Subject: Deposit safe for our shops and restaurants

We run a chain of shops and restaurants and want a front-loading depository safe: staff drop the day's cash bags in from the front without opening the door. We would take about 800 a year, and aim to pay no more than 650 euros each, ex works.

It stands on the floor under a shelf, so it may be at most 1150 mm high, 600 mm wide and 650 mm deep over everything that sticks out. Two people with a stair truck bring it in, so please stay under 145 kg. Our fitters set four M12 anchors in the floor.

Bags measure up to 80 x 200 x 260 mm. Nobody should be able to fish one back out. Shift leaders open the safe for two till trays (370 wide, 340 deep, 100 high, up to 20 kg each) and for rolled coin in four kinds, but only the manager may get at the deposits. The counter is on the left, so the door must open to the right, by 160 degrees or more, to let the trays come straight out.

People are in a hurry. Putting in a bag or working the door handle should take one hand and less than 50 N, and a 200 N tug on either must do no damage. Managers forget to bolt the door, so it should bolt itself when pushed shut.

The usual attack is a short bar, or a hammer on the lock. The door should hold against 2 kN anywhere along its free edges, and stay shut if the hinges are cut off. Our insurer accepts class B (steel body under 12.7 mm, door under 25 mm), with no fire or water rating. It stands indoors.

Our locksmith services dial combination locks on the standard footprint, four M6 screws on 66.7 x 41.3 mm. Please keep to that.

**Design reasoning**

**Three spaces behind one door**

The shelf overhead rules out loading through the top. The bag has to enter at the front, fall, and land where a shift leader can't reach it. One common chamber is simplest, but whoever fetches a till tray then holds the deposits too. Two outer doors would need a second set of bolts and a second safe lock, which the price won't bear. So a drop chute sits on top, a keyed locker below it and two shelves at the bottom, with locker and shelves behind one main door.

The coin rack hangs on the door and reaches 92 mm behind the front. The shelves run from 115 to 503 mm, which makes the body 508 mm deep. It is 508 mm wide and 1010 mm high. The doorway is 418 x 638 mm clear, for a 370 mm tray.

**Thin shell, thick door**

The shell has about 2.2 m² of steel. At 12 mm it would weigh 2.2 x 94 = 207 kg, far over the limit; at 3 mm it weighs 52 kg. Class B allows that. The heavy plate goes where the bar and the drill go: the door is 12 mm S235, 446 x 666 mm and 28 kg. This also serves the price.

The door lies in a recess with 3 mm all round, against a stepped jamb. Bar force reaches the jamb through a bolt. 2 kN at 17 mm from the jamb's wall, spread over 100 mm of 3 mm sheet, gives about 230 MPa. S235 would have nothing left, so the jambs are S355.

**Bags in, nothing out**

An open slot tall enough for an 80 mm bag also admits an arm. A rotating drum would do, but its bore must clear the bag's 215 mm diagonal, and it needs a rolled shell in a close housing. A tilting hopper does the job with laser-cut, folded sheet.

Flap and tray form a vee on a 16 mm rod, which runs outside the pocket so that nothing lodges behind it. The hopper swings 65 degrees. Shut, the tray slopes 41 degrees to the rear, so a bag slides off at any friction below tan 41° = 0.87.

For the first 22 degrees or so the tray's end is still below the upper baffle and the chute is open. A lip on the flap therefore runs close under the roof and keeps the mouth to a slit of 9 mm or less until then. After that the tray's end follows the faceted baffle at 2 to 5 mm. A second baffle stands on the locker's back wall. Tray and baffles have teeth to snag what is drawn upward.

The hopper weighs 3.7 kg, with its centre 53 mm behind the pivot when shut and still about 15 mm behind it when fully open, so it falls shut from anywhere.

**Five bolts from one handle**

Side bolts alone would leave the top and bottom edges to the bar, so there are three at the side, one up and one down, all 25 mm. The handle's 30 mm arm turns 45 degrees and moves a carrier by 2 x 30 x sin 22.5° = 23 mm. Two cranks turn that motion through a right angle for the end bolts. Thrown, the side bolts reach 15 mm past the jamb's edge and the end bolts 12 mm.

Each bolt runs in two walls, the bolt frame and a guide 22 mm behind it. In one wall alone, the bar's leverage would go into the 3 mm flange that drives the bolt.

On the hinge side three fixed bolts swing in 9 mm behind the jamb. If the hinges are cut and the door is shoved 3 mm across its recess, 6 mm remain.

**A door that bolts itself**

A tension spring throws the carrier. With the door open, a catch holds the carrier back; as the door closes, the jamb presses the catch out. The spring pulls about 44 N with the bolts drawn (0.69 N/mm x 50 mm, plus 9.5 N initial tension), so the handle needs roughly 44 x 30 / 110 = 12 N and friction.

**Drill and hammer at the lock**

The lock's bolt stands in the carrier's path and blocks the handle. A carburised hardplate, 94 x 108 x 6 mm, covers the lock, its bolt and the relocker. Hardening only this piece costs less than a hard door. It can't be welded, so a frame and the lock mount trap it. If the spindle is punched in, the lock's cover should come off with a trigger plate, and a sprung pin fire into the carrier.

**Hinges in front**

The pins stand 12 mm in front of the body. The door can then fold back 183 degrees, and its 50 mm deep bolt frame swings clear of the doorway. Flanged bronze bushes carry it.

**Made with laser, brake and lathe**

At 800 a year and this price I avoid press tools. Sheet parts are laser-cut and folded, with an inside radius of one thickness, and MIG-welded. Blind sockets in the door plate locate the studs, guides and lock mount before welding. Bolts, shaft and lever are turned from free-cutting steel and chromed; welded studs are S235. Carrier, links and cranks are zinc-plated. Body, hopper and door are painted separately.

Combination lock, cam lock, piano hinge, screws, retaining clips and washers are bought.

**Order of assembly**

1. Weld floor, jambs, sill, front shelf strips and locker into the wrapper, then chute, top and back.
2. Weld hopper and door, and paint.
3. Put the hopper in through its mouth and screw in its pivot bushes through the locker. Add the cam lock, clips and shelves.
4. Fit the relocker, boltwork, handle, catch and spring to the door, then lock, dial and trigger. Try them on the bench.
5. Screw on the cover with its coin rack, hang the door and clip its pins.

**Check against the email**

- Size: met; 1010 high, 508 wide, about 555 deep over the handle.
- Mass: met, 128 kg.
- Anchors: met; four 14 mm holes.
- Bags: 299 mm between the tray's wings for a 260 mm bag; drops with full bags to be tested.
- Fishing: to be tested. A limp line can still be fed round the tray's end while the hopper is ajar; only the teeth oppose it. If a bag can be drawn up that way, the lower baffle or the gap at the tray's end must change before release.
- Till trays: met; shelves 472 x 388 mm with 144 mm between them, and about 45 MPa at 20 kg.
- Coin in four kinds: met, four pockets.
- Deposits for the manager only: met, separate key.
- Door swing: met, 183 degrees to the right.
- Hand force: hopper met, 3.7 x 9.81 x 53 / 145 = 13 N. One hand for a bag: missed; the hopper falls shut, so the other hand must hold it open. Before release it needs a catch that holds it fully open, empty or with the heaviest bag, and gives way to a push below 50 N. The shops must first say what that bag weighs, since one full of coin may need a stiffer catch. The model still lacks this catch. Handle about 12 N before friction, to be tested.
- 200 N tug: to be tested. The handle lever's neck sees about 250 MPa, the hopper flap at most 64 MPa. The lever's steel must therefore be specified as cold-drawn bar.
- Bolts itself: to be tested. The catch lets go about 11 mm early, so on a slow closing the side bolts ride on the jamb until their chamfers draw the door in. The dial must still be spun to lock.
- 2 kN at the edge: to be tested; the jamb is the weak place. Its 100 mm spread is assumed and must first be worked out; below about 64 mm even S355 yields.
- Hammer on the lock: to be tested. What it takes to tear out the cover's two M4 screws, and so free the relocker, is still to be calculated.
- Hinges cut: met, by the fixed bolts.
- Class B: met, 3 and 12 mm.
- Lock footprint: met, four M6 screws on 66.7 x 41.3 mm.
- Price: not costed; this must be done against 650 euros at 800 a year before release. Thin shell, no press tools, one hardened piece and bought locks serve it.

Two more trade-offs: the dial has 0.7 mm of end play, because its cam meets the keyway only once a turn, and each lot of hardplates needs a hardness test.

design.py (build123d, millimetres) builds the pieces and their assembly, and ends with product, the parts list, where each made piece names the folder of its shop programs. Its other words: bodies: what moves as one, the first standing still; joins: how the copies of a body hold; joints: a tree, each at 0 in the pose drawn; after: joints that move first; holds_by: the pair that keeps a setting, or hand, or load; loose: taken away before the rest moves; stops: copies that meet at the end of a range; loops: pins that close a linkage; followers: pushed along until they touch; springs: their two ends; order: each copy with the way it comes from, and how far; show: about six seconds of the product at work; along: threaded on before the wire is fixed; carries: the load of its use; yearly: how many are made in a year; spec: the ratings, loads, sizes and flows of such a product; turn: leaves its place by turning. Part 1 of 2:

FILE: design.py
"""Front-loading depository safe: welded body, drop hopper, keyed locker, two shelves and a five-bolt door."""
from math import asin, cos, degrees, radians, sin, tan
from build123d import *

# Body: origin on the floor, under the middle of the front face
W, D, H = 508, 508, 1010
T, THIN = 3, 1.5                        # sheet; every bend has an inside radius of one thickness
FIT = 0.4                               # flat blanks are so much smaller than the bent shell; the seams fill it
WRAP_D = 450                            # the wrapper reaches so far back
DOOR_Z, RECESS_W, RECESS_H = 364, 452, 672
STOP_W, STOP_Y = 17, 18                 # the jambs' step
JAMB_Y = 32                             # end of their return
ANCHOR_D, ANCHOR_X, ANCHOR_Y = 14, 200, (70, 438)  # for the installer's M12 anchors
PLATES = {"red": (80, 33, 790.5), "yellow": (125, 36, 756)}  # warning plates: width, height, level
PLATE_T = 0.8
INNER_W, BACK_Y, ROOF_Z, HEAD_Z = W - 2 * T, D - T, H - T, DOOR_Z + RECESS_H / 2 + T

# Hopper: the lip keeps the mouth closed until the tray has risen to the upper baffle
MOUTH_W, MOUTH_Z = 308, 834
HOPPER_W, FLAP_L, FLAP_ANGLE = 303, 158, 84
LIP_L, LIP_ANGLE, HOPPER_SWING = 33, 13, 65
TRAY_L, TRAY_T, TRAY_ANGLE = 275, 2, -41  # takes a packet of 89 x 229 x 292
WING_R, WING_END, WING_LAND = 150, 10, 30
PIVOT_Y, PIVOT_Z, ROD_D, ROD_L = 13, 832, 16, MOUTH_W - 2
SLEEVE_D, SLEEVE_L, SLEEVE_BORE, SLEEVE_FLANGE = 12, 5, 8.2, 2  # the pivot bushes, with end play for the welded cheeks
SILL_D, SILL_Z = 18, PIVOT_Z - ROD_D / 2 - 1
PULL_W, PULL_H, PULL_OUT, PULL_AT = 102, 19, 22, 145
HEADER_W, HEADER_H = 292, 17
SHROUD_R, SHROUD_FROM, SHROUD_FACETS, SHROUD_STEP = TRAY_L + 6.5, -17, 3, 25  # the upper baffle
BAFFLE_W, BAFFLE_L, BAFFLE_SLOPE, BAFFLE_Z = 494, 75, -45, 600  # the lower baffle
TOOTH_PITCH, TOOTH_H = 16, 8
FLANGE = 25

# Locker and shelves
LOCKER_Y, LOCKER_Z, LOCKER_T = 105, 504, 6
LOCKER_L, LOCKER_R, LOCKER_H, LOCKER_MID = -194, 172, 150, 582.5
PIANO_X, PIANO_D, PIANO_LEAF, KNUCKLES = 177, 7, 14, 11
KEY_X, LOCKER_LAP = -165, 12
LOCKER_SILL = 8                         # closes the gap under the door from behind
FRAME_Y, PIANO_Y = LOCKER_Y + LOCKER_T, LOCKER_Y + 4
SHELF_W, SHELF_D, SHELF_LIP, SHELF_T, SHELF_Y, SHELF_Z = 472, 388, 16, 2, 115, (168, 328)
STRIP_W, STRIP_H, STRIP_L, STRIP_Z, STRIP_Y = 24, 12, 440, 50, (150, 486)
SLOT_PITCH, SLOT_L, SLOTS = 20, 12, 21
STRIP_X = INNER_W / 2 - STRIP_H

# Door: origin in the middle of the plate's inner face, x toward the opening edge, y up, z into the safe
DOOR_W, DOOR_H, DOOR_OPEN = 446, 666, 119
DOOR_T = 12
STOP_GAP = 1.5                          # the shut door is so far off the stop on the hinge side, and meets it at the opening edge
HINGE_X, HINGE_Y, HINGE_Z, KNUCKLE_R, KNUCKLE_H, PIN_D = 230, -12, (150, 578), 11, 30, 12
STRAP_HOLE, HINGE_BORE, THRUST_D, THRUST_T = 15, PIN_D + 0.3, 21, 2
PIN_CLIP_D, PIN_CLIP_W = 9, 1.15        # groove for DIN 6799 9
PIN_GROOVE = 2 * KNUCKLE_H + THRUST_T + 0.5
PIN_L, PIN_CHAMFER = PIN_GROOVE + 5.5, 1.5
BOX_W, BOX_H, BOX_D, RIM, HINGE_RIM = 386, 604, 50, 24, 13
BOLT_D, BOLT_L, BOLT_OUT, END_BOLT_OUT, BOLT_Z, BOLT_Y = 25, 60, 8, 6, 28, (-260, 0, 260)
DEAD_L, DEAD_Z = 25, 32
BOLT_CHAMFER, BOLT_HOLE, BOLT_TAP, BOLT_DRILL = 3, BOLT_D + 0.5, 15, 17.5
COVER_SCREWS = [(x, y) for y in (-289, 289) for x in (-168, 0, 168)] + [(181, 0)]  # M3 pan heads on washers
RING_AT, RING_D, RING_BODY, RING_DISH, RING_BORE, RING_IN, RING_OUT = (6, 7), 46, 40, 36, 22, 6, 1
RACK_X, RACK_W, RACK_D, RACK_Y, RACK_H, RACK_Z = -139, 78, 73, -280, 534, 2
POCKETS, POCKET_PITCH, POCKET_L, POCKET_SLOPE = 4, 135, 64, 15

# Boltwork, drawn in; its slots, pins and bolt guides are greased
HANDLE_X, ARM_R, HANDLE_TURN, ARM_T = 90, 30, 45, 6  # the cranks' arms are as long as the handle's
HUB_D, HUB_L, SHAFT_D, BUSH_D = 32, 52, 16, 20
LEVER_D, LEVER_L, LEVER_IN, SINK_D, SINK_H, POINT = 16, 108, 16, 16.25, 3, 118
STUD_D, STUD_Y, CRANK_W, LINK_W, LINK_Z, PLAY = 10, 150, 22, 32, 9, 0.4
BRACKET_W, BRACKET_D, BRACKET_H, TAB_W = 56, 25, 44, 7.2  # the bolts' second guides
SOCKET_D, SOCKET_H, FOOT_D, FOOT_L = 8, 5, 7.9, 4  # blind holes that locate what is welded on the plate, and what stands in them
POST_X, POST_Y, POST_H, POST_NECK, HOOK_W, HOOK_X = 95, 66, 23, 6, 3, -21  # anchors of the throw spring
STUD_CLIP_D, STUD_CLIP_W = 8, 1.05      # groove for DIN 6799 8
DRIVE_L, SPIGOT_D, WELD_CHAMFER, COLLAR_D, FLATS = 6, 8, 1.5, 18, 11
STROKE, ARM_REACH = 2 * ARM_R * sin(radians(HANDLE_TURN / 2)), ARM_R * cos(radians(HANDLE_TURN / 2))
CARRIER_X, LINK_Y = BOX_W / 2 + BOLT_OUT - BOLT_L, BOX_H / 2 + END_BOLT_OUT - BOLT_L
CRANK_Z = LINK_Z + T + 0.2
CARRIER_Z = CRANK_Z + T + 0.2
HOOK_Z, WEB_Z = CARRIER_Z + T / 2, CARRIER_Z + T
ARM_Z, STUD_GROOVE, STUD_TOP = WEB_Z + 1.2, WEB_Z + 2.8, WEB_Z + 7
DETENT_Y, DETENT_T, DETENT_PIVOT, DETENT_SPRING_X = -73, 8, (172, 44), 184
BLOCK_W, BLOCK_H, BLOCK_D, BLOCK_FLOOR, BLOCK_SCREW_Y, BLOCK_SCREW_Z = 25, 40, 30, 31, 10, 37
FINGER_T, FINGER_ROOT, FINGER_KNEE, FINGER_TIP = 5.5, 197.5, (204.5, 22.5), (214.5, 16.5)
SEAT_Z, HEEL_Z, CATCH_Z, CATCH_GAP, CATCH_ANGLE = 24, 42, 34, 0.8, 10
DETENT_HOLE, DOWEL_SEAT, BLOCK_SLOT = 4.1, 3.98, DETENT_T + 0.8
DETENT_COIL, RELOCK_COIL, THROW_COIL = (6, 0.9), (9, 0.9), (16, 1.6)  # springs: outside, wire
BLOCK_X, BLOCK_TOP = BOX_W / 2 - T, BOX_D - 1

# Group 2 combination lock on the standard 66.7 x 41.3 footprint, bolt down
LOCK_HOLES = [(x, y) for x in (-20.65, 20.65) for y in (25.4, -41.3)]
LOCK_W, LOCK_L, LOCK_H, LOCK_END, LOCK_THROW, LOCK_BOLT_W = 60, 84, 28, -50, 9, 25
LID_T, LID_SCREWS, CHANGE_KEY = 2, [(-22, 8), (-22, -24)], (8, 9)  # the lock's back cover
LOCK_FLOOR, LOCK_CAM_D, LOCK_CAM_T, LOCK_CAM_SEAT, SPLINE_W = 5, 16, 6, 18.9, 1.6
DIAL_PLAY, DIAL_GAP = 0.7, 0.1          # the spindle's end play, and the part of it under the dial's hub
HARD_T, HARD_W, HARD_H, HARD_AT = 6, 94, 108, (13, -16)
MOUNT_T, MOUNT_L, MOUNT_LEFT, MOUNT_RIGHT, MOUNT_PINS = 6, 132, -56, 72, [(-45, 30), (-45, -62)]
RING_SCREWS = [(0, -20), (0, 20)]
RELOCK_X, RELOCK_Y, RELOCK_D, RELOCK_L, GUIDE_W, GUIDE_L, GUIDE_BORE = 47, -40, 10, 44, 22, 70, 62
RELOCK_OUT, RELOCK_BORE, TRIGGER_T = 4, 10.3, 1
COCK_AT, COCK_D, COCK_NECK = 30, 3, 7   # a wire through the guide holds the pin back by its groove while the trigger is off
LOCK_Z, RELOCK_Z = HARD_T + MOUNT_T, HARD_T + GUIDE_W / 2
LOCK_TOP, LOCK_CAM_Z = LOCK_Z + LOCK_H, LOCK_CAM_SEAT + DIAL_PLAY - DIAL_GAP

UP = (Align.CENTER, Align.CENTER, Align.MIN)
DOWN = (Align.CENTER, Align.CENTER, Align.MAX)
CUT = Mode.SUBTRACT


def polar(length, angle):
    return Vector(length * cos(radians(angle)), length * sin(radians(angle)))


def folded(plane, points, length, t=T):
    """Sheet that is bent along this centre line, and runs `length` along the plane's normal."""
    with BuildPart() as sheet:
        with BuildSketch(plane):
            with BuildLine():
                FilletPolyline(*points, radius=1.5 * t)
            trace(line_width=t)
        extrude(amount=length)
    return sheet.part


def channel(plane, width, depth, length, t):
    """A centred U of these outside sizes; its back lies on the plane's x axis."""
    x = (width - t) / 2
    return folded(plane.offset(-length / 2), [(-x, depth), (-x, t / 2), (x, t / 2), (x, depth)], length, t)


def pan(width, length, depth, t):
    """A tray on z = 0 with four walls; the walls along y close the corners."""
    with BuildPart() as tray:
        add(channel(Plane.XZ, width, depth, length - 4 * t, t))
        add(channel(Plane.YZ, length, depth, width - 4 * t, t))
        with BuildSketch(Plane.XY.offset(2 * t)):
            with GridLocations(width - t, 0, 2, 1):
                Rectangle(t, length)
            with GridLocations(0, length - t, 1, 2):
                Rectangle(width - 2 * t - PLAY, t)
        extrude(amount=depth - 2 * t)
    return tray.part


def turned(points):
    """A profile of (radius, z), revolved about z."""
    with BuildPart() as part:
        with BuildSketch(Plane.XZ):
            Polygon(*points, align=None)
        revolve(axis=Axis.Z)
    return part.part


def notch(xs, ys, zs):
    """Cuts away what lies between these limits."""
    with Locations((min(xs), min(ys), min(zs))):
        Box(*(max(v) - min(v) for v in (xs, ys, zs)), align=Align.MIN, mode=CUT)


def double_d(d, flats, mode=Mode.ADD):
    with BuildSketch() as shape:
        Circle(d / 2)
        Rectangle(flats, d, mode=Mode.INTERSECT)
    add(shape.sketch, mode=mode)


# ---------------------------------------------------------------- body
def make_wrapper():
    # Front and sides in one sheet. The openings have square edges
    with BuildPart() as wrapper:
        add(Pos(0, 0, H / 2) * channel(Plane.XY, W, WRAP_D, H, T))
        with BuildSketch(Plane.XZ):
            with Locations((0, DOOR_Z)):
                RectangleRounded(RECESS_W, RECESS_H, T)
            with Locations((0, H)):
                RectangleRounded(MOUTH_W, 2 * (H - MOUTH_Z), 2)
        extrude(amount=-T, mode=CUT)
    return wrapper.part


def make_back():
    return channel(Plane.XY, W, D - WRAP_D, H, T)


def make_floor():
    with BuildPart() as floor:
        with BuildSketch():
            RectangleRounded(INNER_W - FIT, D - 2 * T - FIT, T)
            with Locations(*[(s * ANCHOR_X, y - D / 2) for s in (-1, 1) for y in ANCHOR_Y]):
                Circle(ANCHOR_D / 2, mode=CUT)
        extrude(amount=T)
    return floor.part


def make_top():
    """Lies inside the wrapper; a tongue roofs the hopper's recess."""
    with BuildPart() as top:
        with BuildSketch():
            RectangleRounded(INNER_W - FIT, D - 2 * T - FIT, T)
            with Locations((0, -D / 2)):
                Rectangle(MOUTH_W - FIT, 2 * T, align=(Align.CENTER, Align.MIN))
        extrude(amount=T)
    return top.part


def make_jamb(length=RECESS_H + 2 * T):
    """The recess wall on x = 0, the door stop, and the return that the bolts lock behind."""
    lip, stop = T / 2 - STOP_W, STOP_Y + T / 2
    return folded(Plane.XY.offset(-length / 2), [(T / 2, T), (T / 2, stop), (lip, stop), (lip, JAMB_Y)], length)


def make_cross_jamb():
    """Head and threshold, coped to fit between the upright jambs."""
    with BuildPart() as jamb:
        add(make_jamb(RECESS_W))
        for s in (-1, 1):
            notch((-W, W), (STOP_Y - T, JAMB_Y), (s * (RECESS_W / 2 - STOP_W), s * W))
    return jamb.part


def make_cheek():
    """A wall of the hopper's recess and of the chute behind it."""
    with BuildPart() as cheek:
        with BuildSketch(Plane.YZ):
            with Locations((T - PIVOT_Y, HEAD_Z + T - PIVOT_Z)):
                Rectangle(BACK_Y - T, ROOF_Z - HEAD_Z - T, align=Align.MIN)
            Circle((SLEEVE_D + PLAY) / 2, mode=CUT)
        extrude(amount=T / 2, both=True)
    return cheek.part


def make_angle(length, down, back):
    return folded(Plane.YZ.offset(-length / 2), [(T / 2, -down), (T / 2, -T / 2), (back, -T / 2)], length)


def make_sill():
    # Lies close under the pivot rod, so that no straight strip gets in below the hopper
    return make_angle(MOUTH_W, FLANGE, SILL_D)


def make_header():
    """The strip that the lip of the shut hopper leans on."""
    return make_angle(HEADER_W, HEADER_H, FLANGE)


def make_warning_plate(colour):
    with BuildPart() as plate:
        Box(*PLATES[colour][:2], PLATE_T, align=UP)
    return plate.part


# ---------------------------------------------------------------- hopper, about its pivot
FLAP_TOP, FLAP_OUT = polar(FLAP_L, FLAP_ANGLE), polar(T / 2, FLAP_ANGLE + 90)
LIP_END = FLAP_TOP + polar(LIP_L, LIP_ANGLE)


def saw_teeth(end, angle, width):
    """Cuts teeth in the edge of a sheet that ends at this (y, z) and points at this angle."""
    with BuildSketch(Plane.XY.rotated((angle, 0, 0)).move(Pos(0, end.X, end.Y)), mode=Mode.PRIVATE) as gaps:
        with GridLocations(TOOTH_PITCH, 0, int(width // TOOTH_PITCH), 1):
            Polygon((1 - TOOTH_PITCH / 2, 0), (0, -TOOTH_H), (TOOTH_PITCH / 2 - 1, 0), align=None)
    extrude(gaps.sketch, amount=T, both=True, mode=CUT)


def make_hopper():
    """The flap, which stands on the pivot rod, and its lip."""
    return folded(Plane.YZ.offset(-HOPPER_W / 2), [polar(ROD_D / 2, FLAP_ANGLE), FLAP_TOP, LIP_END], HOPPER_W)


def make_tray():
    # Lies on the pivot rod, along y; its wings are welded to the flap, and the seam in the vee is dressed smooth
    vee = FLAP_ANGLE - TRAY_ANGLE
    top = polar(WING_R, vee) + polar(T / 2, vee - 90) - Vector(0, ROD_D / 2)
    heel, toe = (top + polar((z - top.Y) / sin(radians(vee)), vee) for z in (0, 2.5 * TRAY_T))
    with BuildPart() as tray:
        add(channel(Plane.XZ, HOPPER_W, WING_R, 2 * TRAY_L, TRAY_T))
        with BuildSketch(Plane.YZ):
            Polygon(heel, (TRAY_L, 0), (TRAY_L, WING_END), (TRAY_L - WING_LAND, WING_END), top, toe, (heel.X, toe.Y), align=None)
        extrude(amount=HOPPER_W, both=True, mode=Mode.INTERSECT)
        saw_teeth(Vector(TRAY_L, 0), 0, HOPPER_W - 8 * TRAY_T)
    return tray.part


def make_pull():
    with BuildPart() as pull:
        add(make_angle(PULL_W, PULL_H, PULL_OUT))
        fillet(pull.edges().filter_by(Axis.Y).group_by(Axis.Z)[0], T)
    return pull.part


def make_pivot_rod():
    """Runs along the hopper's lower edge, outside the pocket."""
    with BuildPart() as rod:
        Cylinder(ROD_D / 2, ROD_L)
        with Locations(*(Plane((0, 0, s * ROD_L / 2), z_dir=(0, 0, s)) for s in (1, -1))):
            Hole(4, BOLT_TAP)  # M8
            Hole(3.4, BOLT_DRILL)
    return rod.part


def make_pivot_bush():
    # Screwed to the rod's end, and turns in the cheek; reached through the locker, and then the hopper comes out at the front
    bore, r, end = SLEEVE_BORE / 2, SLEEVE_D / 2, SLEEVE_L + SLEEVE_FLANGE
    return turned([(bore, 0), (r, 0), (r, SLEEVE_L), (ROD_D / 2, SLEEVE_L), (ROD_D / 2, end), (bore, end)])


def make_upper_baffle():
    # Follows the sweep of the tray's end and so shuts the chute; the wings stop on its step
    wide = TRAY_ANGLE + HOPPER_SWING
    facet = (wide + degrees(asin((ROD_D / 2 + WING_END + T / 2) / SHROUD_R)) - SHROUD_FROM) / SHROUD_FACETS
    arc = [polar(SHROUD_R, SHROUD_FROM + i * facet) for i in range(SHROUD_FACETS + 1)]
    step = arc[-1] - polar(SHROUD_STEP, wide)
    with BuildPart() as baffle:
        add(folded(Plane.YZ.offset(-MOUTH_W / 2), [*arc, step, Vector(step.X, ROOF_Z - PIVOT_Z)], MOUTH_W))
        saw_teeth(arc[0], SHROUD_FROM + facet / 2 - 90, MOUTH_W)
    return baffle.part


def make_lower_baffle():
    # On the locker's back wall, across the last line of sight past the tray and the upper baffle
    root = Vector(0, -T / 2)
    tip = root + polar(BAFFLE_L, BAFFLE_SLOPE)
    with BuildPart() as baffle:
        add(folded(Plane.YZ.offset(-BAFFLE_W / 2), [(-FLANGE, -T / 2), root, tip], BAFFLE_W))
        saw_teeth(tip, BAFFLE_SLOPE, BAFFLE_W)
    return baffle.part


# ---------------------------------------------------------------- locker and shelves
def make_locker_floor():
    with BuildPart() as floor:
        Box(INNER_W - FIT, BACK_Y - LOCKER_Y + T, T, align=(Align.CENTER, Align.MAX, Align.MAX))
        fillet(floor.edges().filter_by(Axis.Z).group_by(Axis.Y)[-1], T)
    return floor.part


def make_locker_frame():
    # The locker's front; its top is folded forward over the head jamb
    y, z = FRAME_Y + T / 2, HEAD_Z + T / 2
    with BuildPart() as frame:
        add(folded(Plane.YZ.offset((FIT - INNER_W) / 2), [(y, LOCKER_Z), (y, z), (2 * T, z)], INNER_W - FIT))
        notch((LOCKER_L + LOCKER_LAP, PIANO_X + 4), (0, D), (LOCKER_Z + LOCKER_SILL, LOCKER_MID + LOCKER_H / 2 + 2))
        notch((PIANO_X - PIANO_LEAF - 2, PIANO_X + 4), (0, D), (LOCKER_Z + T, LOCKER_MID))
    return frame.part


def make_locker_door():
    with BuildPart() as door:
        with BuildSketch():
            with Locations(((LOCKER_L + LOCKER_R) / 2, 0)):
                RectangleRounded(LOCKER_R - LOCKER_L, LOCKER_H, 1.5)
            with Locations((KEY_X, 0)):
                double_d(19.3, 16.3, CUT)  # the standard 3/4 x 5/8 in cam lock hole
        extrude(amount=LOCKER_T)
    return door.part


def make_piano_leaf(moving):
    """One half of the piano hinge, about its pin; the fixed half carries the pin."""
    pitch, r = LOCKER_H / KNUCKLES, PIANO_D / 2
    with BuildPart() as leaf:
        with BuildSketch():
            Circle(r)
            with Locations((-PIANO_LEAF, FRAME_Y - PIANO_Y) if moving else (0, FRAME_Y - PIANO_Y - THIN)):
                Rectangle(PIANO_LEAF, THIN, align=Align.MIN)
        extrude(amount=LOCKER_H / 2, both=True)
        with Locations(*[(0, 0, (i - KNUCKLES // 2) * pitch) for i in range(0 if moving else 1, KNUCKLES, 2)]):
            Box(PIANO_D + 1, 2 * PIANO_D, pitch + 0.2, mode=CUT)
        Cylinder(2.1 if moving else 2, LOCKER_H, mode=CUT if moving else Mode.ADD)
    return leaf.part


def make_cam_lock():
    """Barrel of the cam lock; z = 0 is the door's face."""
    with BuildPart() as barrel:
        with BuildSketch():
            double_d(19, 16)
        extrude(amount=-16)
        Cone(11.5, 9.5, 3, align=UP)
        Hole(6.1)
    return barrel.part


def make_cam_lock_plug():
    # Plug and key as one piece, with the square that drives the cam
    with BuildPart() as plug:
        add(turned([(0, -16.2), (6, -16.2), (6, 3.1), (7, 3.1), (7, 3.8), (0, 3.8)]))
        with Locations((0, 0, -16.2)):
            Box(7, 7, 1.9, align=DOWN)
        with Locations((0, 0, -18.1)):
            Cylinder(2, 10, align=UP, mode=CUT)
        with BuildSketch(Plane.YZ):
            with Locations((0, 7)):
                Rectangle(8, 8)
            with Locations((-1, 19)):
                Circle(11)
            with Locations((-1, 25)):
                Circle(2.2, mode=CUT)
        extrude(amount=1, both=True)
    return plug.part


def make_cam():
    # Offset cam of the lock's kit
    with BuildPart() as cam:
        add(folded(Plane.XZ.offset(-8), [(9, -17.2), (-12, -17.2), (-19, -10.8), (-30, -10.8)], 16, 2))
        Box(7.1, 7.1, 50, mode=CUT)
    return cam.part


def make_shelf():
    return pan(SHELF_W, SHELF_D, SHELF_LIP, SHELF_T)


def make_shelf_strip():
    with BuildPart() as strip:
        add(channel(Plane.XZ, STRIP_W, STRIP_H, STRIP_L, THIN))
        with GridLocations(0, SLOT_PITCH, 1, SLOTS):
            Box(T + PLAY, SLOT_L, 2 * THIN, mode=CUT)
    return strip.part


CLIP_SEAT = SHELF_Z[0] - SHELF_LIP - (STRIP_Z + 5 * SLOT_PITCH - SLOT_L / 2)


def make_shelf_clip():
    # Hooks over a slot's lower edge, which is its origin; the shelf lies on its arm, whose horn stops it sliding out
    gap = THIN + 0.3
    with BuildPart() as clip:
        with BuildSketch(Plane.XZ):
            Polygon((-15, CLIP_SEAT), (-15, CLIP_SEAT + 6), (-20, CLIP_SEAT + 6), (-20, CLIP_SEAT - 6), (-4, -14), (0, -14), (0, 0),
                    (gap, 0), (gap, -3.5), (gap + 4, -3.5), (gap + 4, CLIP_SEAT), align=None)
        extrude(amount=T / 2, both=True)
    return clip.part


# ---------------------------------------------------------------- hinges, about their pin
def make_hinge_lug():
    # Lower knuckle, welded to the stile while the door is shimmed in its opening
    with BuildPart() as lug:
        with BuildSketch():
            Circle(KNUCKLE_R)
            Polygon((-3, -HINGE_Y), (-3, 0), polar(KNUCKLE_R, -30), (18, 8), (18, -HINGE_Y), align=None)
            Circle(PIN_D / 2, mode=CUT)
        extrude(amount=-KNUCKLE_H)
    return lug.part


def make_hinge_strap():
    # Upper knuckle, welded to the door's face
    face, edge = STOP_Y - STOP_GAP - DOOR_T - HINGE_Y, DOOR_W / 2 - HINGE_X - 6
    with BuildPart() as strap:
        with BuildSketch():
            Circle(KNUCKLE_R)
            Polygon((0, -KNUCKLE_R), (0, 4), (edge, 8), (edge, face), (-58, face), (-58, 8), (-36, -KNUCKLE_R), align=None)
            Circle(STRAP_HOLE / 2, mode=CUT)
        extrude(amount=KNUCKLE_H)
    return strap.part

def make_hinge_pin():
    # Stands flush in the lug; a clip on top keeps the door from lifting off
    with BuildPart() as pin:
        Cylinder(PIN_D / 2, PIN_L, align=UP)
        chamfer(pin.edges().filter_by(GeomType.CIRCLE), PIN_CHAMFER)
        with Locations((0, 0, PIN_GROOVE)):
            add(make_ring(PIN_D, PIN_CLIP_D, PIN_CLIP_W), mode=CUT)
    return pin.part

HINGE_BUSH = [(STRAP_HOLE / 2 - 0.4, KNUCKLE_H - 1), (STRAP_HOLE / 2 + 0.02, KNUCKLE_H - 2), (STRAP_HOLE / 2 + 0.02, 0), (THRUST_D / 2, 0), (THRUST_D / 2, -THRUST_T)]


def make_hinge_bush():
    # Pressed into the strap and oiled; its flange carries the door
    return turned([(HINGE_BORE / 2, KNUCKLE_H - 1), *HINGE_BUSH, (HINGE_BORE / 2, -THRUST_T)])


# ---------------------------------------------------------------- door
BRACKETS = [Pos(BOX_W / 2 - T - BRACKET_D, y) * Rot(0, 0, -90) for y in BOLT_Y] + [Rot(0, 0, a) * Pos(0, BOX_H / 2 - T - BRACKET_D) for a in (0, 180)]
SOCKETS = [(0, STUD_Y), (0, -STUD_Y), (POST_X, POST_Y), *MOUNT_PINS, *[tuple((place * Pos(0, T / 2)).position)[:2] for place in BRACKETS]]


def make_door_plate():
    with BuildPart() as plate:
        with BuildSketch():
            RectangleRounded(DOOR_W, DOOR_H, 3)
            Circle(6, mode=CUT)  # for the 5/16 in spindle
            with Locations((HANDLE_X, 0)):
                Circle(BUSH_D / 2, mode=CUT)
            with Locations(*RING_SCREWS):
                Circle(2, mode=CUT)
        extrude(amount=-DOOR_T)
        with Locations(*SOCKETS):
            Hole(SOCKET_D / 2, SOCKET_H)
    return plate.part


LIVE_HOLES = [Plane((BOX_W / 2, y, BOLT_Z), z_dir=(1, 0, 0)) for y in BOLT_Y] + [Plane((0, s * BOX_H / 2, BOLT_Z), z_dir=(0, s, 0)) for s in (1, -1)]
DEAD_HOLES = [Plane((-BOX_W / 2, y, DEAD_Z), z_dir=(-1, 0, 0)) for y in BOLT_Y]
BLOCK_HOLES = [Plane((BOX_W / 2, DETENT_Y + s * BLOCK_SCREW_Y, BLOCK_SCREW_Z), z_dir=(1, 0, 0)) for s in (-1, 1)]


def make_bolt_frame():
    with BuildPart() as frame:
        add(Pos(0, 0, BOX_D) * Rot(180, 0, 0) * pan(BOX_W, BOX_H, BOX_D, T))
        notch((HINGE_RIM - BOX_W / 2, BOX_W / 2 - RIM), (RIM - BOX_H / 2, BOX_H / 2 - RIM), (0, BOX_D))
        notch((-RACK_W / 2 + RACK_X - 2, RACK_X + RACK_W / 2 + 2), (RACK_Y - 2, 0), (0, BOX_D))
        notch((0, BOX_W), (DETENT_Y - BLOCK_H / 2 - 2, DETENT_Y + BLOCK_H / 2 + 2), (BOX_D - 2 * T, BOX_D))
        notch((0, BOX_W), (DETENT_Y - DETENT_T / 2 - 1, DETENT_Y + DETENT_T / 2 + 1), (SEAT_Z, BOX_D))
        for planes, d in ((LIVE_HOLES, BOLT_HOLE), (DEAD_HOLES, 9), (BLOCK_HOLES, 4.5)):
            with Locations(*planes):
                Hole(d / 2, T)
        with Locations(*[(x, y, BOX_D) for x, y in COVER_SCREWS]):
            Hole(1.5, T)
    return frame.part


def make_cover():
    with BuildPart() as cover:
        with BuildSketch():
            RectangleRounded(BOX_W - 4 * T, BOX_H - 4 * T, 2)
            with Locations((RACK_X, RACK_Y + RACK_H / 2)):
                Rectangle(RACK_W + 0.4, RACK_H + 0.4, mode=CUT)
            with Locations(RING_AT):
                Circle(RING_BODY / 2 + 0.1, mode=CUT)
            with Locations(*COVER_SCREWS):
                Circle(2, mode=CUT)
        extrude(amount=THIN)
    return cover.part


def make_key_ring():
    """The dished ring that leads the change key to the lock."""
    return turned([(RING_BORE / 2, -RING_IN), (RING_BODY / 2, -RING_IN), (RING_BODY / 2, 0), (RING_D / 2, 0), (RING_D / 2, RING_OUT),
                   (RING_DISH / 2, RING_OUT), (RING_BORE / 2, THIN - RING_IN)])


def make_coin_rack():
    with BuildPart() as rack:
        add(channel(Plane.XZ, RACK_W, RACK_D, RACK_H, THIN))
        fillet(rack.edges().filter_by(Axis.X).group_by(Axis.Z)[-1].group_by(Axis.Y)[-1], 8)
        chamfer(rack.edges().filter_by(Axis.X).group_by(Axis.Z)[-1].group_by(Axis.Y)[0].sort_by(Axis.X)[0], 16)
    return rack.part


def make_rack_floor():
    with BuildPart() as floor:
        Box(RACK_W - 2 * THIN - PLAY, POCKET_L, THIN, align=(Align.CENTER, Align.MIN, Align.MIN))
        chamfer(floor.edges().filter_by(Axis.Z).group_by(Axis.Y)[0], 2.5)
    return floor.part


# ---------------------------------------------------------------- boltwork
def make_bolt(length=BOLT_L):
    with BuildPart() as bolt:
        Cylinder(BOLT_D / 2, length, align=UP)
        chamfer(bolt.edges().sort_by(Axis.Z)[-1], BOLT_CHAMFER)
        Cylinder(4, BOLT_TAP, align=UP, mode=CUT)  # M8
        Cylinder(3.4, BOLT_DRILL, align=UP, mode=CUT)
    return bolt.part


def make_dead_bolt():
    return make_bolt(DEAD_L)


def slot(start, end):
    """A slot whose round ends stop a stud at these two places."""
    start, end = Vector(start), Vector(end)
    SlotCenterPoint((start + end) / 2, end - (end - start).normalized() * PLAY / 2, STUD_D + PLAY)


def make_bolt_guide():
    # The bolt's second bearing; its tab stands in the plate, and its legs centre the bolt frame
    with BuildPart() as guide:
        add(channel(Plane.XY.offset(BRACKET_H / 2), BRACKET_W, BRACKET_D - PLAY / 2, BRACKET_H, T))
        Box(TAB_W, T, FOOT_L, align=(Align.CENTER, Align.MIN, Align.MAX))
        with Locations(Plane.XZ), Locations((0, BOLT_Z)):
            Hole(BOLT_HOLE / 2, T)
    return guide.part


CARRIER_HOLES = [Plane((CARRIER_X, y, BOLT_Z), z_dir=(1, 0, 0)) for y in BOLT_Y]


def make_carrier():
    # Carries the side bolts and turns the cranks; the lock's bolt and the relocker's pin meet its edge
    half, spine, arm, tail = BOLT_Y[-1] + 16, HANDLE_X + 14, STUD_Y + 20, -STROKE - 18
    edge, drop, abutment = LOCK_END - 4.5, LOCK_END - 14.5, LOCK_BOLT_W / 2 + 2.5 - STROKE
    drive, tongue, low, high = HANDLE_X - STROKE / 2, RELOCK_X + GUIDE_W / 2 + 4, POST_Y - 9, POST_Y + 9
    with BuildPart() as carrier:
        add(folded(Plane.XZ.offset(-half), [(tail, HOOK_Z), (CARRIER_X - T / 2, HOOK_Z), (CARRIER_X - T / 2, BOLT_Z + 14)], 2 * half))
        for s in (-1, 1):
            notch((tail, spine), (s * arm, s * half), (0, BOX_D))
        notch((spine, BOX_W), (DETENT_Y - DETENT_T, DETENT_Y + DETENT_T), (CATCH_Z, BOX_D))
        with BuildSketch(Plane.XY.offset(CARRIER_Z)):
            Polygon((tail, drop), (abutment, drop), (abutment, edge), (spine, edge), (spine, 14), (tongue, 14), (tongue, low),
                    (spine, low), (spine, high), (HOOK_X, high), (HOOK_X, low), (tail, low), align=None)
            with Locations((RELOCK_X - STROKE, edge)):
                Rectangle(RELOCK_D + 6, 2 * (edge - drop))
            with Locations((HOOK_X - 1.5 * T, POST_Y)):
                Circle(T / 2)  # for the throw spring's hook
        extrude(amount=T, mode=CUT)
        with BuildSketch(Plane.XY.offset(CARRIER_Z)):
            slot((drive, ARM_REACH), (drive, ARM_R + 1))
            for s in (-1, 1):
                slot((0, s * STUD_Y), (-STROKE, s * STUD_Y))
                slot((-STROKE / 2, s * (STUD_Y - ARM_REACH + 1)), (-STROKE / 2, s * (STUD_Y - ARM_R - 1)))
        extrude(amount=T, mode=CUT)
        with Locations(*CARRIER_HOLES):
            Hole(4.5, T)
    return carrier.part


def make_crank():
    # Lies between link and carrier, with a pin in each
    with BuildPart() as crank:
        with BuildSketch():
            with PolarLocations(ARM_R / 2, 2, -90, 180):
                SlotCenterToCenter(ARM_R, CRANK_W)
            Circle(STUD_D / 2 + 0.15, mode=CUT)
            with Locations((ARM_R, 0), (0, -ARM_R)):
                Circle(SPIGOT_D / 2 + 0.1, mode=CUT)
        extrude(amount=T / 2, both=True)
    return crank.part


def make_link():
    # Carries the top or bottom bolt; its cross head takes the crank's pin on either side
    z, head = LINK_Z + T / 2, STUD_Y - STROKE / 2
    with BuildPart() as link:
        add(folded(Plane.YZ.offset(-LINK_W / 2), [(STUD_Y - STROKE - 14, z), (LINK_Y - T / 2, z), (LINK_Y - T / 2, BOLT_Z + 14)], LINK_W))
        with BuildSketch(Plane.XY.offset(LINK_Z)):
            with Locations((0, head)):
                SlotCenterToCenter(2 * ARM_R, CRANK_W + 2)
        extrude(amount=T)
        with BuildSketch(Plane.XY.offset(LINK_Z)):
            slot((0, STUD_Y - STROKE - 1), (0, STUD_Y + 1))
            for s in (-1, 1):
                slot((s * (ARM_REACH - 1), head), (s * (ARM_R + 1), head))
        extrude(amount=T, mode=CUT)
        with Locations(Plane.XZ.offset(-LINK_Y)), Locations((0, BOLT_Z)):
            Hole(4.5, T)
    return link.part


def make_guide_stud():
    with BuildPart() as stud:
        Cylinder(COLLAR_D / 2, LINK_Z, align=UP)
        Cylinder(STUD_D / 2, STUD_TOP, align=UP)
        Cylinder(FOOT_D / 2, FOOT_L, align=DOWN)
        chamfer(stud.edges().sort_by(Axis.Z)[-1], 0.5)
        with Locations((0, 0, STUD_GROOVE)):
            add(make_ring(STUD_D, STUD_CLIP_D, STUD_CLIP_W), mode=CUT)
    return stud.part


def make_spring_post():
    with BuildPart() as post:
        Cylinder(STUD_D / 2, POST_H, align=UP)
        Cylinder(FOOT_D / 2, FOOT_L, align=DOWN)
        with Locations((0, 0, HOOK_Z - HOOK_W / 2)):
            add(make_ring(STUD_D, POST_NECK, HOOK_W), mode=CUT)
    return post.part


THROW_L = POST_X - STUD_D / 2 - HOOK_X


def make_throw_spring():
    # Hooked in the carrier and on the post; it throws the bolts when the detent lets go
    return make_spring(*THROW_COIL, THROW_L)


def make_drive_pin():
    # Plug-welded from behind in its chamfer, and dressed flush
    with BuildPart() as pin:
        Cylinder(STUD_D / 2, DRIVE_L, align=UP)
        Cylinder(SPIGOT_D / 2, T, align=DOWN)
        chamfer(pin.edges().sort_by(Axis.Z)[0], WELD_CHAMFER)
    return pin.part


def make_drive_arm():
    with BuildPart() as arm:
        with BuildSketch():
            SlotCenterPoint((0, ARM_R / 2), (0, ARM_R), 28)
            with Locations(Rot(0, 0, HANDLE_TURN / 2)):
                double_d(FLATS + 3.2, FLATS + 0.15, CUT)
            with Locations((0, ARM_R)):
                Circle(SPIGOT_D / 2 + 0.1, mode=CUT)
        extrude(amount=ARM_T)
    return arm.part


BUSH_TOP, HUB_Z, FLATS_Z, SHAFT_END = ARM_Z - 0.4, -DOOR_T - 0.8, ARM_Z + ARM_T - 0.4, ARM_Z + ARM_T + 16
HUB_FACE, LEVER_Z = HUB_Z - HUB_L, HUB_Z - HUB_L + 14
# Turned outlines as (radius, z), from the small end
BUSH = [(BUSH_D / 2 - 0.4, -DOOR_T), (BUSH_D / 2 + 0.025, 1 - DOOR_T), (BUSH_D / 2 + 0.025, 0), (BUSH_D / 2 + 2.5, 0)]
SHAFT = [(4, SHAFT_END), (5, SHAFT_END - 1), (5, FLATS_Z), (FLATS / 2 + 1.5, FLATS_Z), (FLATS / 2 + 1.5, ARM_Z),
         ((SHAFT_D - 0.15) / 2, ARM_Z), ((SHAFT_D - 0.15) / 2, HUB_Z), (HUB_D / 2, HUB_Z)]
LEVER = [(5, -LEVER_IN), (6, 1 - LEVER_IN), (6, 0), (LEVER_D / 2, (LEVER_D / 2 - 6) / tan(radians(POINT / 2)))]
RELIEF_D, RELIEF_W, NECK_D, NECK_W = 8, 3, 9.6, 3  # reliefs behind the M10 and M12 threads
HUB_CHAMFER, LEVER_CHAMFER, LEVER_SEAT = 3, 2, HUB_D / 2 - SINK_H - (SINK_D / 2 - 6) / tan(radians(POINT / 2))


def make_bush():
    return turned([(SHAFT_D / 2, -DOOR_T), *BUSH, (BUSH[-1][0], BUSH_TOP), (SHAFT_D / 2, BUSH_TOP)])


def make_handle_shaft():
    # Hub, journal, flats for the drive arm and an M10 end
    with BuildPart() as shaft:
        add(turned([(0, SHAFT_END), *SHAFT, (HUB_D / 2, HUB_FACE), (0, HUB_FACE)]))
        chamfer(shaft.edges().sort_by(Axis.Z)[0], HUB_CHAMFER)
        with Locations((0, 0, FLATS_Z)):
            add(make_ring(10, RELIEF_D, RELIEF_W), mode=CUT)
        for s in (-1, 1):
            notch((s * FLATS / 2, s * HUB_D), (-HUB_D, HUB_D), (ARM_Z, FLATS_Z))
        with Locations(Plane.XZ.offset(HUB_D / 2 - SINK_H)), Locations((0, LEVER_Z)):
            CounterSinkHole(6, SINK_D / 2, LEVER_IN + 4, POINT)
            Hole(5.1, LEVER_IN + 7)
    return shaft.part


def make_handle_lever():
    # Screws into the hub with M12, down on the cone that the drill leaves
    with BuildPart() as lever:
        add(turned([(0, -LEVER_IN), *LEVER, (LEVER_D / 2, LEVER_L), (0, LEVER_L)]))
        chamfer(lever.edges().sort_by(Axis.Z)[-1], LEVER_CHAMFER)
        with Locations((0, 0, -NECK_W)):
            add(make_ring(12, NECK_D, NECK_W), mode=CUT)
    return lever.part


def make_detent():
    """The jamb presses its finger in, which lifts its nose off the carrier's flange."""
    (x, z), level, catch = DETENT_PIVOT, HEEL_Z + FINGER_T / 2, Vector(CARRIER_X + CATCH_GAP, CATCH_Z)
    radius, shoulder = catch - Vector(x, z), CARRIER_X - T - 1
    nose = Vector(x, z) + radius.rotate(Axis.Z, CATCH_ANGLE)
    with BuildPart() as detent:
        with BuildSketch(Plane.XZ):
            with BuildLine():
                FilletPolyline((x, level), (FINGER_ROOT, level), FINGER_KNEE, FINGER_TIP, radius=FINGER_T)
            trace(line_width=FINGER_T)
            with Locations(FINGER_TIP):
                Circle(FINGER_T / 2)
            with BuildLine():
                Polyline(nose, (x, z - 4.5), (x, z + 4.5), (shoulder, CATCH_Z + 3.5), (shoulder, CATCH_Z), catch)
                CenterArc(DETENT_PIVOT, radius.length, Vector(1, 0).get_angle(-radius) + 180, CATCH_ANGLE)  # the thrust goes through the pivot
            make_face()
            with Locations(DETENT_PIVOT):
                Circle(5)
                Circle(DETENT_HOLE / 2, mode=CUT)
        extrude(amount=DETENT_T / 2, both=True)
    return detent.part


def make_detent_block():
    with BuildPart() as block:
        with Locations((BLOCK_X, 0, BLOCK_TOP)):
            Box(BLOCK_W, BLOCK_H, BLOCK_D, align=(Align.MAX, Align.CENTER, Align.MAX))
        notch((0, BOX_W), (-BLOCK_SLOT / 2, BLOCK_SLOT / 2), (BLOCK_FLOOR, BOX_D))
        with Locations((DETENT_SPRING_X, 0, BLOCK_FLOOR)):
            Hole(3.5, BLOCK_FLOOR - SEAT_Z)
        with Locations(Plane.XZ), Locations(DETENT_PIVOT):
            Hole(DOWEL_SEAT / 2)
        with Locations(Plane.YZ.offset(BLOCK_X)), Locations((-BLOCK_SCREW_Y, BLOCK_SCREW_Z), (BLOCK_SCREW_Y, BLOCK_SCREW_Z)):
            Hole(2, 10.5)
            Hole(1.65, 12.5)
    return block.part


def make_detent_spring():
    return make_spring(*DETENT_COIL, HEEL_Z - SEAT_Z)


# ---------------------------------------------------------------- lock and relocker
def mount_plate(right, t):
    """A layer of the lock's mount, with the holes for its two dowels."""
    with BuildPart() as plate:
        with BuildSketch():
            with Locations(((MOUNT_LEFT + right) / 2, HARD_AT[1])):
                RectangleRounded(right - MOUNT_LEFT, MOUNT_L, 5)
            with Locations(*MOUNT_PINS):
                Circle(SOCKET_D / 2 + 0.1, mode=CUT)
        extrude(amount=t)
    return plate.part


def make_hardplate_frame():
    # Takes the welds that the hardplate can't bear
    with BuildPart() as frame:
        add(mount_plate(MOUNT_RIGHT, HARD_T))
        with BuildSketch(), Locations(HARD_AT):
            RectangleRounded(HARD_W + 1, HARD_H + 1, 3)
        extrude(amount=HARD_T, mode=CUT)
    return frame.part


def make_lock_mount():
    # Bridges the hardplate and takes the lock's four M6 screws
    with BuildPart() as mount:
        add(mount_plate(RELOCK_X - GUIDE_W / 2, MOUNT_T))
        Hole(6)
        with Locations(*LOCK_HOLES):
            Hole(3)
    return mount.part


def make_hardplate():
    # Carburised; shields the whole lock, its thrown bolt and the relocker
    with BuildPart() as plate:
        with BuildSketch():
            with Locations(HARD_AT):
                RectangleRounded(HARD_W, HARD_H, 3)
            Circle(5.5, mode=CUT)
        extrude(amount=HARD_T)
    return plate.part


def lock_slab(height):
    """The lock's outline, with the hole for the change key."""
    with BuildPart() as slab:
        with BuildSketch(), Locations((0, LOCK_END + LOCK_L / 2)):
            RectangleRounded(LOCK_W, LOCK_L, 4)
        extrude(amount=height)
        with Locations((*CHANGE_KEY, height)):
            Hole(2.5, 10)
    return slab.part


def make_lock():
    # The case; its four screws sit inside, under the cover
    top = LOCK_H - LID_T
    with BuildPart() as case:
        add(lock_slab(top))
        notch((-LOCK_BOLT_W / 2 - 0.1, LOCK_BOLT_W / 2 + 0.1), (LOCK_END, -20), (2.9, 11.1))
        notch((-15, 15), (-24 - LOCK_THROW, -20), (2.9, 11.1))
        with Locations((0, 0, top)):
            CounterBoreHole(4.05, LOCK_CAM_D / 2 + 0.5, top - LOCK_CAM_SEAT)
            with Locations(*LOCK_HOLES):
                CounterBoreHole(3.3, 6.4, top - LOCK_FLOOR)
            with Locations(*LID_SCREWS):
                Hole(2, 12)
    return case.part


def make_lock_cover():
    with BuildPart() as cover:
        add(lock_slab(LID_T))
        with Locations(*LID_SCREWS):
            Hole(2.25)
    return cover.part


def make_spline_key():
    # Driven in between spindle and drive cam
    with BuildPart() as key, Locations((0, 4)):
        Box(SPLINE_W, 2 * SPLINE_W, LOCK_CAM_T, align=UP)
    return key.part


def make_lock_cam():
    # Hub of the drive cam: screwed down snug on the spindle, backed off half a turn and on to the keyway, then keyed
    with BuildPart() as cam:
        add(make_ring(LOCK_CAM_D, 8, LOCK_CAM_T))
        add(make_spline_key(), mode=CUT)
    return cam.part


def make_lock_bolt():
    with BuildPart() as bolt:
        with BuildSketch(Plane.XY.offset(3)):
            with Locations((0, -20)):
                Rectangle(LOCK_BOLT_W, -18 - LOCK_END, align=(Align.CENTER, Align.MAX))
                Rectangle(29, 4, align=(Align.CENTER, Align.MAX))
        extrude(amount=8)
    return bolt.part


def make_dial_ring():
    # z = 0 is the door's face
    with BuildPart() as ring:
        add(turned([(4.1, 0), (47, 0), (47, 6), (42, 12), (38.5, 12), (38.5, 5), (4.1, 5)]))
        with Locations(*[(x, y, 5) for x, y in RING_SCREWS]):
            Hole(2.25)
        notch((-0.5, 0.5), (38, 43), (11, 12))  # opening index
    return ring.part


SPINDLE_END = -DOOR_T - LOCK_Z - LOCK_CAM_Z - LOCK_CAM_T


def make_dial():
    # Dial and spindle, which is cut flush with the drive cam
    with BuildPart() as dial:
        add(turned([(0, SPINDLE_END), (4, SPINDLE_END), (4, 5 + DIAL_GAP), (10, 5 + DIAL_GAP), (10, 9),
                    (38, 9), (38, 12), (21, 17), (19, 35), (17, 37), (0, 37)]))
        with Locations((0, 0, 11.6)), PolarLocations(35, 50):
            Box(7, 0.6, 4, align=UP, mode=CUT)
        add(Pos(0, 0, SPINDLE_END) * make_spline_key(), mode=CUT)
    return dial.part


def make_relocker_guide():
    with BuildPart() as guide:
        Box(GUIDE_W, GUIDE_W, GUIDE_L, align=UP)
        Cylinder(RELOCK_BORE / 2, GUIDE_BORE, align=UP, mode=CUT)
        with Locations(Plane.XZ.offset(GUIDE_W / 2)), Locations((0, COCK_AT - RELOCK_OUT)):
            Hole(COCK_D / 2, GUIDE_W / 2)
    return guide.part


def make_relocker_pin():
    # z = 0 is its tip, which stands on the trigger's toe
    with BuildPart() as pin:
        Cylinder(RELOCK_D / 2, RELOCK_L, align=UP)
        chamfer(pin.edges().sort_by(Axis.Z)[0], 0.5)
        with Locations((0, 0, COCK_AT - COCK_D / 2)):
            add(make_ring(RELOCK_D, COCK_NECK, COCK_D), mode=CUT)
    return pin.part


RELOCK_SEAT = RELOCK_Y - RELOCK_OUT + RELOCK_L


def make_relocker_spring():
    return make_spring(*RELOCK_COIL, RELOCK_Y + GUIDE_BORE - RELOCK_SEAT)

def make_trigger():
    # Held only by the two screws of the lock's cover; a punched spindle lifts both, and the toe leaves the relocker's pin
    z, length = LOCK_TOP + TRIGGER_T / 2, LOCK_L - 14
    with BuildPart() as trigger:
        add(folded(Plane.XZ.offset(-LOCK_END - length), [(-LOCK_W / 2, z), (RELOCK_X, z), (RELOCK_X, RELOCK_Z + 1.5)], length, TRIGGER_T))
        notch((RELOCK_X - TRIGGER_T, BOX_W), (RELOCK_Y - RELOCK_OUT, LOCK_L), (0, HARD_T + GUIDE_W + 2))
        notch((LOCK_W / 2, BOX_W), (RELOCK_Y + 14, LOCK_L), (0, BOX_D))
        with Locations(*LID_SCREWS):
            Hole(2.25)
        with Locations(CHANGE_KEY):
            Hole(4)
    return trigger.part


# ---------------------------------------------------------------- standard parts
def make_ring(outside, bore, height):
    with BuildPart() as ring:
        Cylinder(outside / 2, height, align=UP)
        Hole(bore / 2)
    return ring.part


def make_spring(outside, wire, length):
    return make_ring(outside, outside - 2 * wire, length)

def make_screw(d, length, head, height, socket=False):
    with BuildPart() as screw:
        Cylinder(head / 2, height, align=UP)
        fillet(screw.edges().sort_by(Axis.Z)[-1], 0.7 if socket else height / 2)
        Cylinder(d / 2, length, align=DOWN)
        with BuildSketch(Plane.XY.offset(height)):
            if socket:
                RegularPolygon(0.375 * d, 6, major_radius=False)
            else:
                Rectangle(d, d / 4)
                Rectangle(d / 4, d)
        extrude(amount=-height / 2, mode=CUT)
    return screw.part


def make_nut(d, flats, height, collar=0):
    with BuildPart() as nut:
        with BuildSketch():
            RegularPolygon(flats / 2, 6, major_radius=False)
        extrude(amount=height)
        Cylinder(0.44 * flats, height + collar, align=UP)
        Hole(d / 2)
    return nut.part


def make_dowel(d, length):
    with BuildPart() as dowel:
        Cylinder(d / 2, length, align=UP)
    return dowel.part


# ---------------------------------------------------------------- places
def along(point, direction):
    """A place whose z axis points in this direction."""
    return Plane(point, z_dir=direction).location


X, Y, Z = Vector(1, 0, 0), Vector(0, 1, 0), Vector(0, 0, 1)
SWING = Pos(HINGE_X, HINGE_Y) * Rot(0, 0, DOOR_OPEN)
DOOR = SWING * Plane((-HINGE_X, STOP_Y - STOP_GAP - HINGE_Y, DOOR_Z), x_dir=-X, z_dir=Y).location
DIAL = DOOR * Pos(0, 0, -DOOR_T) * Rot(0, 180, 0)
HANDLE = DOOR * Pos(HANDLE_X, 0) * Rot(0, 0, HANDLE_TURN / 2)
HUB = DOOR * Pos(HANDLE_X, 0) * Rot(0, 0, HANDLE_TURN)  # the lever hangs plumb when the bolts are thrown
DETENT = DOOR * Pos(0, DETENT_Y)
ENDS = [DOOR, DOOR * Rot(0, 0, 180)]
CRANKS = [DOOR * Pos(0, 0, CRANK_Z + T / 2) * Rot(a, 0, 0) * Pos(0, STUD_Y) * Rot(0, 0, -HANDLE_TURN / 2) for a in (0, 180)]
HOPPER = Pos(0, PIVOT_Y, PIVOT_Z)
PULL = polar(PULL_AT, FLAP_ANGLE) + FLAP_OUT
LOCKER = Plane((0, FRAME_Y, LOCKER_MID), x_dir=X, z_dir=-Y).location
KEY = LOCKER * Pos(KEY_X, 0, LOCKER_T)
STRIPS = [(s, y) for s in (1, -1) for y in STRIP_Y]

if __name__ == "__main__":
    bolt, dead_bolt, link, stud, drive_pin = make_bolt(), make_dead_bolt(), make_link(), make_guide_stud(), make_drive_pin()
    guide, crank, shelf, strip, clip = make_bolt_guide(), make_crank(), make_shelf(), make_shelf_strip(), make_shelf_clip()
    bolt_screw, cover_screw, long_screw = make_screw(8, 16, 13, 8, True), make_screw(3, 6, 5.6, 2.4), make_screw(4, 12, 8, 3.1)
    assembly = Compound(children=[
        Pos() * make_wrapper(),  # Wrapper-1
        Pos(0, D, H / 2) * Rot(0, 0, 180) * make_back(),  # Back-1
        Pos(0, D / 2) * make_floor(),  # Floor-1
        Pos(0, D / 2, ROOF_Z) * make_top(),  # Top-1
        *[Pos(0, 0, DOOR_Z) * Rot(0, a, 0) * Pos(RECESS_W / 2, 0) * make_jamb() for a in (0, 180)],  # Jamb
        *[Pos(0, 0, DOOR_Z) * Rot(0, a, 0) * Pos(RECESS_H / 2, 0) * make_cross_jamb() for a in (-90, 90)],  # Cross jamb
        *[HOPPER * Pos(s * (MOUTH_W + T) / 2, 0) * make_cheek() for s in (1, -1)],  # Cheek
        Pos(0, T, SILL_Z) * make_sill(),  # Sill-1
        Pos(0, 0, PLATES["red"][2]) * Rot(90, 0, 0) * make_warning_plate("red"),  # Drop notice-1
        Pos(0, 0, PLATES["yellow"][2]) * Rot(90, 0, 0) * make_warning_plate("yellow"),  # Caution notice-1
        HOPPER * make_hopper(),  # Hopper-1
        HOPPER * Rot(TRAY_ANGLE, 0, 0) * Pos(0, 0, ROD_D / 2) * make_tray(),  # Tray-1
        HOPPER * Pos(0, PULL.X, PULL.Y) * Rot(FLAP_ANGLE - 90, 0, 0) * Pos(0, -PULL_OUT) * make_pull(),  # Pull-1
        HOPPER * Rot(0, 90, 0) * make_pivot_rod(),  # Pivot rod-1
        *[HOPPER * along(X * s * ROD_L / 2, X * s) * make_pivot_bush() for s in (1, -1)],  # Pivot bush
        *[HOPPER * along(X * s * (ROD_L / 2 + SLEEVE_L + SLEEVE_FLANGE), X * s) * bolt_screw for s in (1, -1)],  # Pivot screw
        Pos(0, PIVOT_Y + (LIP_END + polar(T / 2, LIP_ANGLE - 90)).X, ROOF_Z) * make_header(),  # Header-1
        HOPPER * make_upper_baffle(),  # Upper baffle-1
        Pos(0, BACK_Y, BAFFLE_Z) * Rot(-90, 0, 0) * make_lower_baffle(),  # Lower baffle-1
        Pos(0, BACK_Y, LOCKER_Z) * make_locker_floor(),  # Locker floor-1
        Pos() * make_locker_frame(),  # Locker frame-1
        LOCKER * make_locker_door(),  # Locker door-1
        Pos(PIANO_X, PIANO_Y, LOCKER_MID) * make_piano_leaf(False),  # Piano hinge-1
        Pos(PIANO_X, PIANO_Y, LOCKER_MID) * make_piano_leaf(True),  # Piano hinge leaf-1
        KEY * make_cam_lock(),  # Cam lock-1
        KEY * make_cam_lock_plug(),  # Cam lock key-1
        KEY * Pos(0, 0, -LOCKER_T - 3) * make_nut(19, 22, 3),  # Cam lock nut-1
        KEY * make_cam(),  # Cam-1
        KEY * Pos(0, 0, -18.2) * Rot(180, 0, 0) * make_ring(9, 4.3, 0.8),  # Cam washer-1
        KEY * Pos(0, 0, -19) * Rot(180, 0, 0) * make_screw(4, 8, 8, 3.1),  # Cam screw-1
        *[Plane((s * STRIP_X, y, STRIP_Z + STRIP_L / 2), x_dir=Y * s, z_dir=X * s).location * strip for s, y in STRIPS],  # Shelf strip
        *[Pos(s * STRIP_X, y, z - SHELF_LIP - CLIP_SEAT) * Rot(0, 0, 90 - 90 * s) * clip for z in SHELF_Z for s, y in STRIPS],  # Shelf clip
        *[Pos(0, SHELF_Y + SHELF_D / 2, z) * Rot(180, 0, 0) * shelf for z in SHELF_Z],  # Shelf
        *[Pos(HINGE_X, HINGE_Y, z - THRUST_T) * make_hinge_lug() for z in HINGE_Z],  # Hinge lug
        *[Pos(HINGE_X, HINGE_Y, z - THRUST_T - KNUCKLE_H) * make_hinge_pin() for z in HINGE_Z],  # Hinge pin
        *[Pos(HINGE_X, HINGE_Y, z - THRUST_T - KNUCKLE_H + PIN_GROOVE) * make_ring(18.5, PIN_CLIP_D, 1.1) for z in HINGE_Z],  # Hinge clip
        *[SWING * Pos(0, 0, z) * make_hinge_bush() for z in HINGE_Z],  # Hinge bush
        *[SWING * Pos(0, 0, z) * make_hinge_strap() for z in HINGE_Z],  # Hinge strap
        DOOR * make_door_plate(),  # Door plate-1
        DOOR * make_bolt_frame(),  # Bolt frame-1
        *[DOOR * place * guide for place in BRACKETS],  # Bolt guide
        DOOR * Pos(0, 0, BOX_D) * make_cover(),  # Cover-1
        *[DOOR * Pos(x, y, BOX_D + THIN) * make_ring(7, 3.2, 0.5) for x, y in COVER_SCREWS],  # Cover washer
        *[DOOR * Pos(x, y, BOX_D + THIN + 0.5) * cover_screw for x, y in COVER_SCREWS],  # Cover screw
        DOOR * Pos(*RING_AT, BOX_D + THIN) * make_key_ring(),  # Change key ring-1
        DOOR * Pos(RACK_X, RACK_Y + RACK_H / 2, RACK_Z) * make_coin_rack(),  # Coin rack-1
        *[DOOR * Pos(RACK_X, RACK_Y + 2 + i * POCKET_PITCH, RACK_Z + THIN) * Rot(90 - POCKET_SLOPE, 0, 0) * make_rack_floor() for i in range(POCKETS)],  # Rack floor
        *[DOOR * hole.location * bolt for hole in CARRIER_HOLES],  # Bolt
        *[end * along((0, LINK_Y, BOLT_Z), Y) * bolt for end in ENDS],  # Bolt
        *[DOOR * hole.location * dead_bolt for hole in DEAD_HOLES],  # Dead bolt
        *[DOOR * along((CARRIER_X - T, y, BOLT_Z), -X) * bolt_screw for y in BOLT_Y],  # Bolt screw
        *[end * along((0, LINK_Y - T, BOLT_Z), -Y) * bolt_screw for end in ENDS],  # Bolt screw
        *[DOOR * along((T - BOX_W / 2, y, DEAD_Z), X) * bolt_screw for y in BOLT_Y],  # Bolt screw
        DOOR * make_carrier(),  # Carrier-1
        *[end * link for end in ENDS],  # Link
        *[place * crank for place in CRANKS],  # Crank
        *[place * along((ARM_R, 0, -s * T / 2), -Z * s) * drive_pin for place, s in zip(CRANKS, (1, -1))],  # Drive pin
        HANDLE * Pos(0, ARM_R, ARM_Z) * Rot(180, 0, 0) * drive_pin,  # Drive pin-3
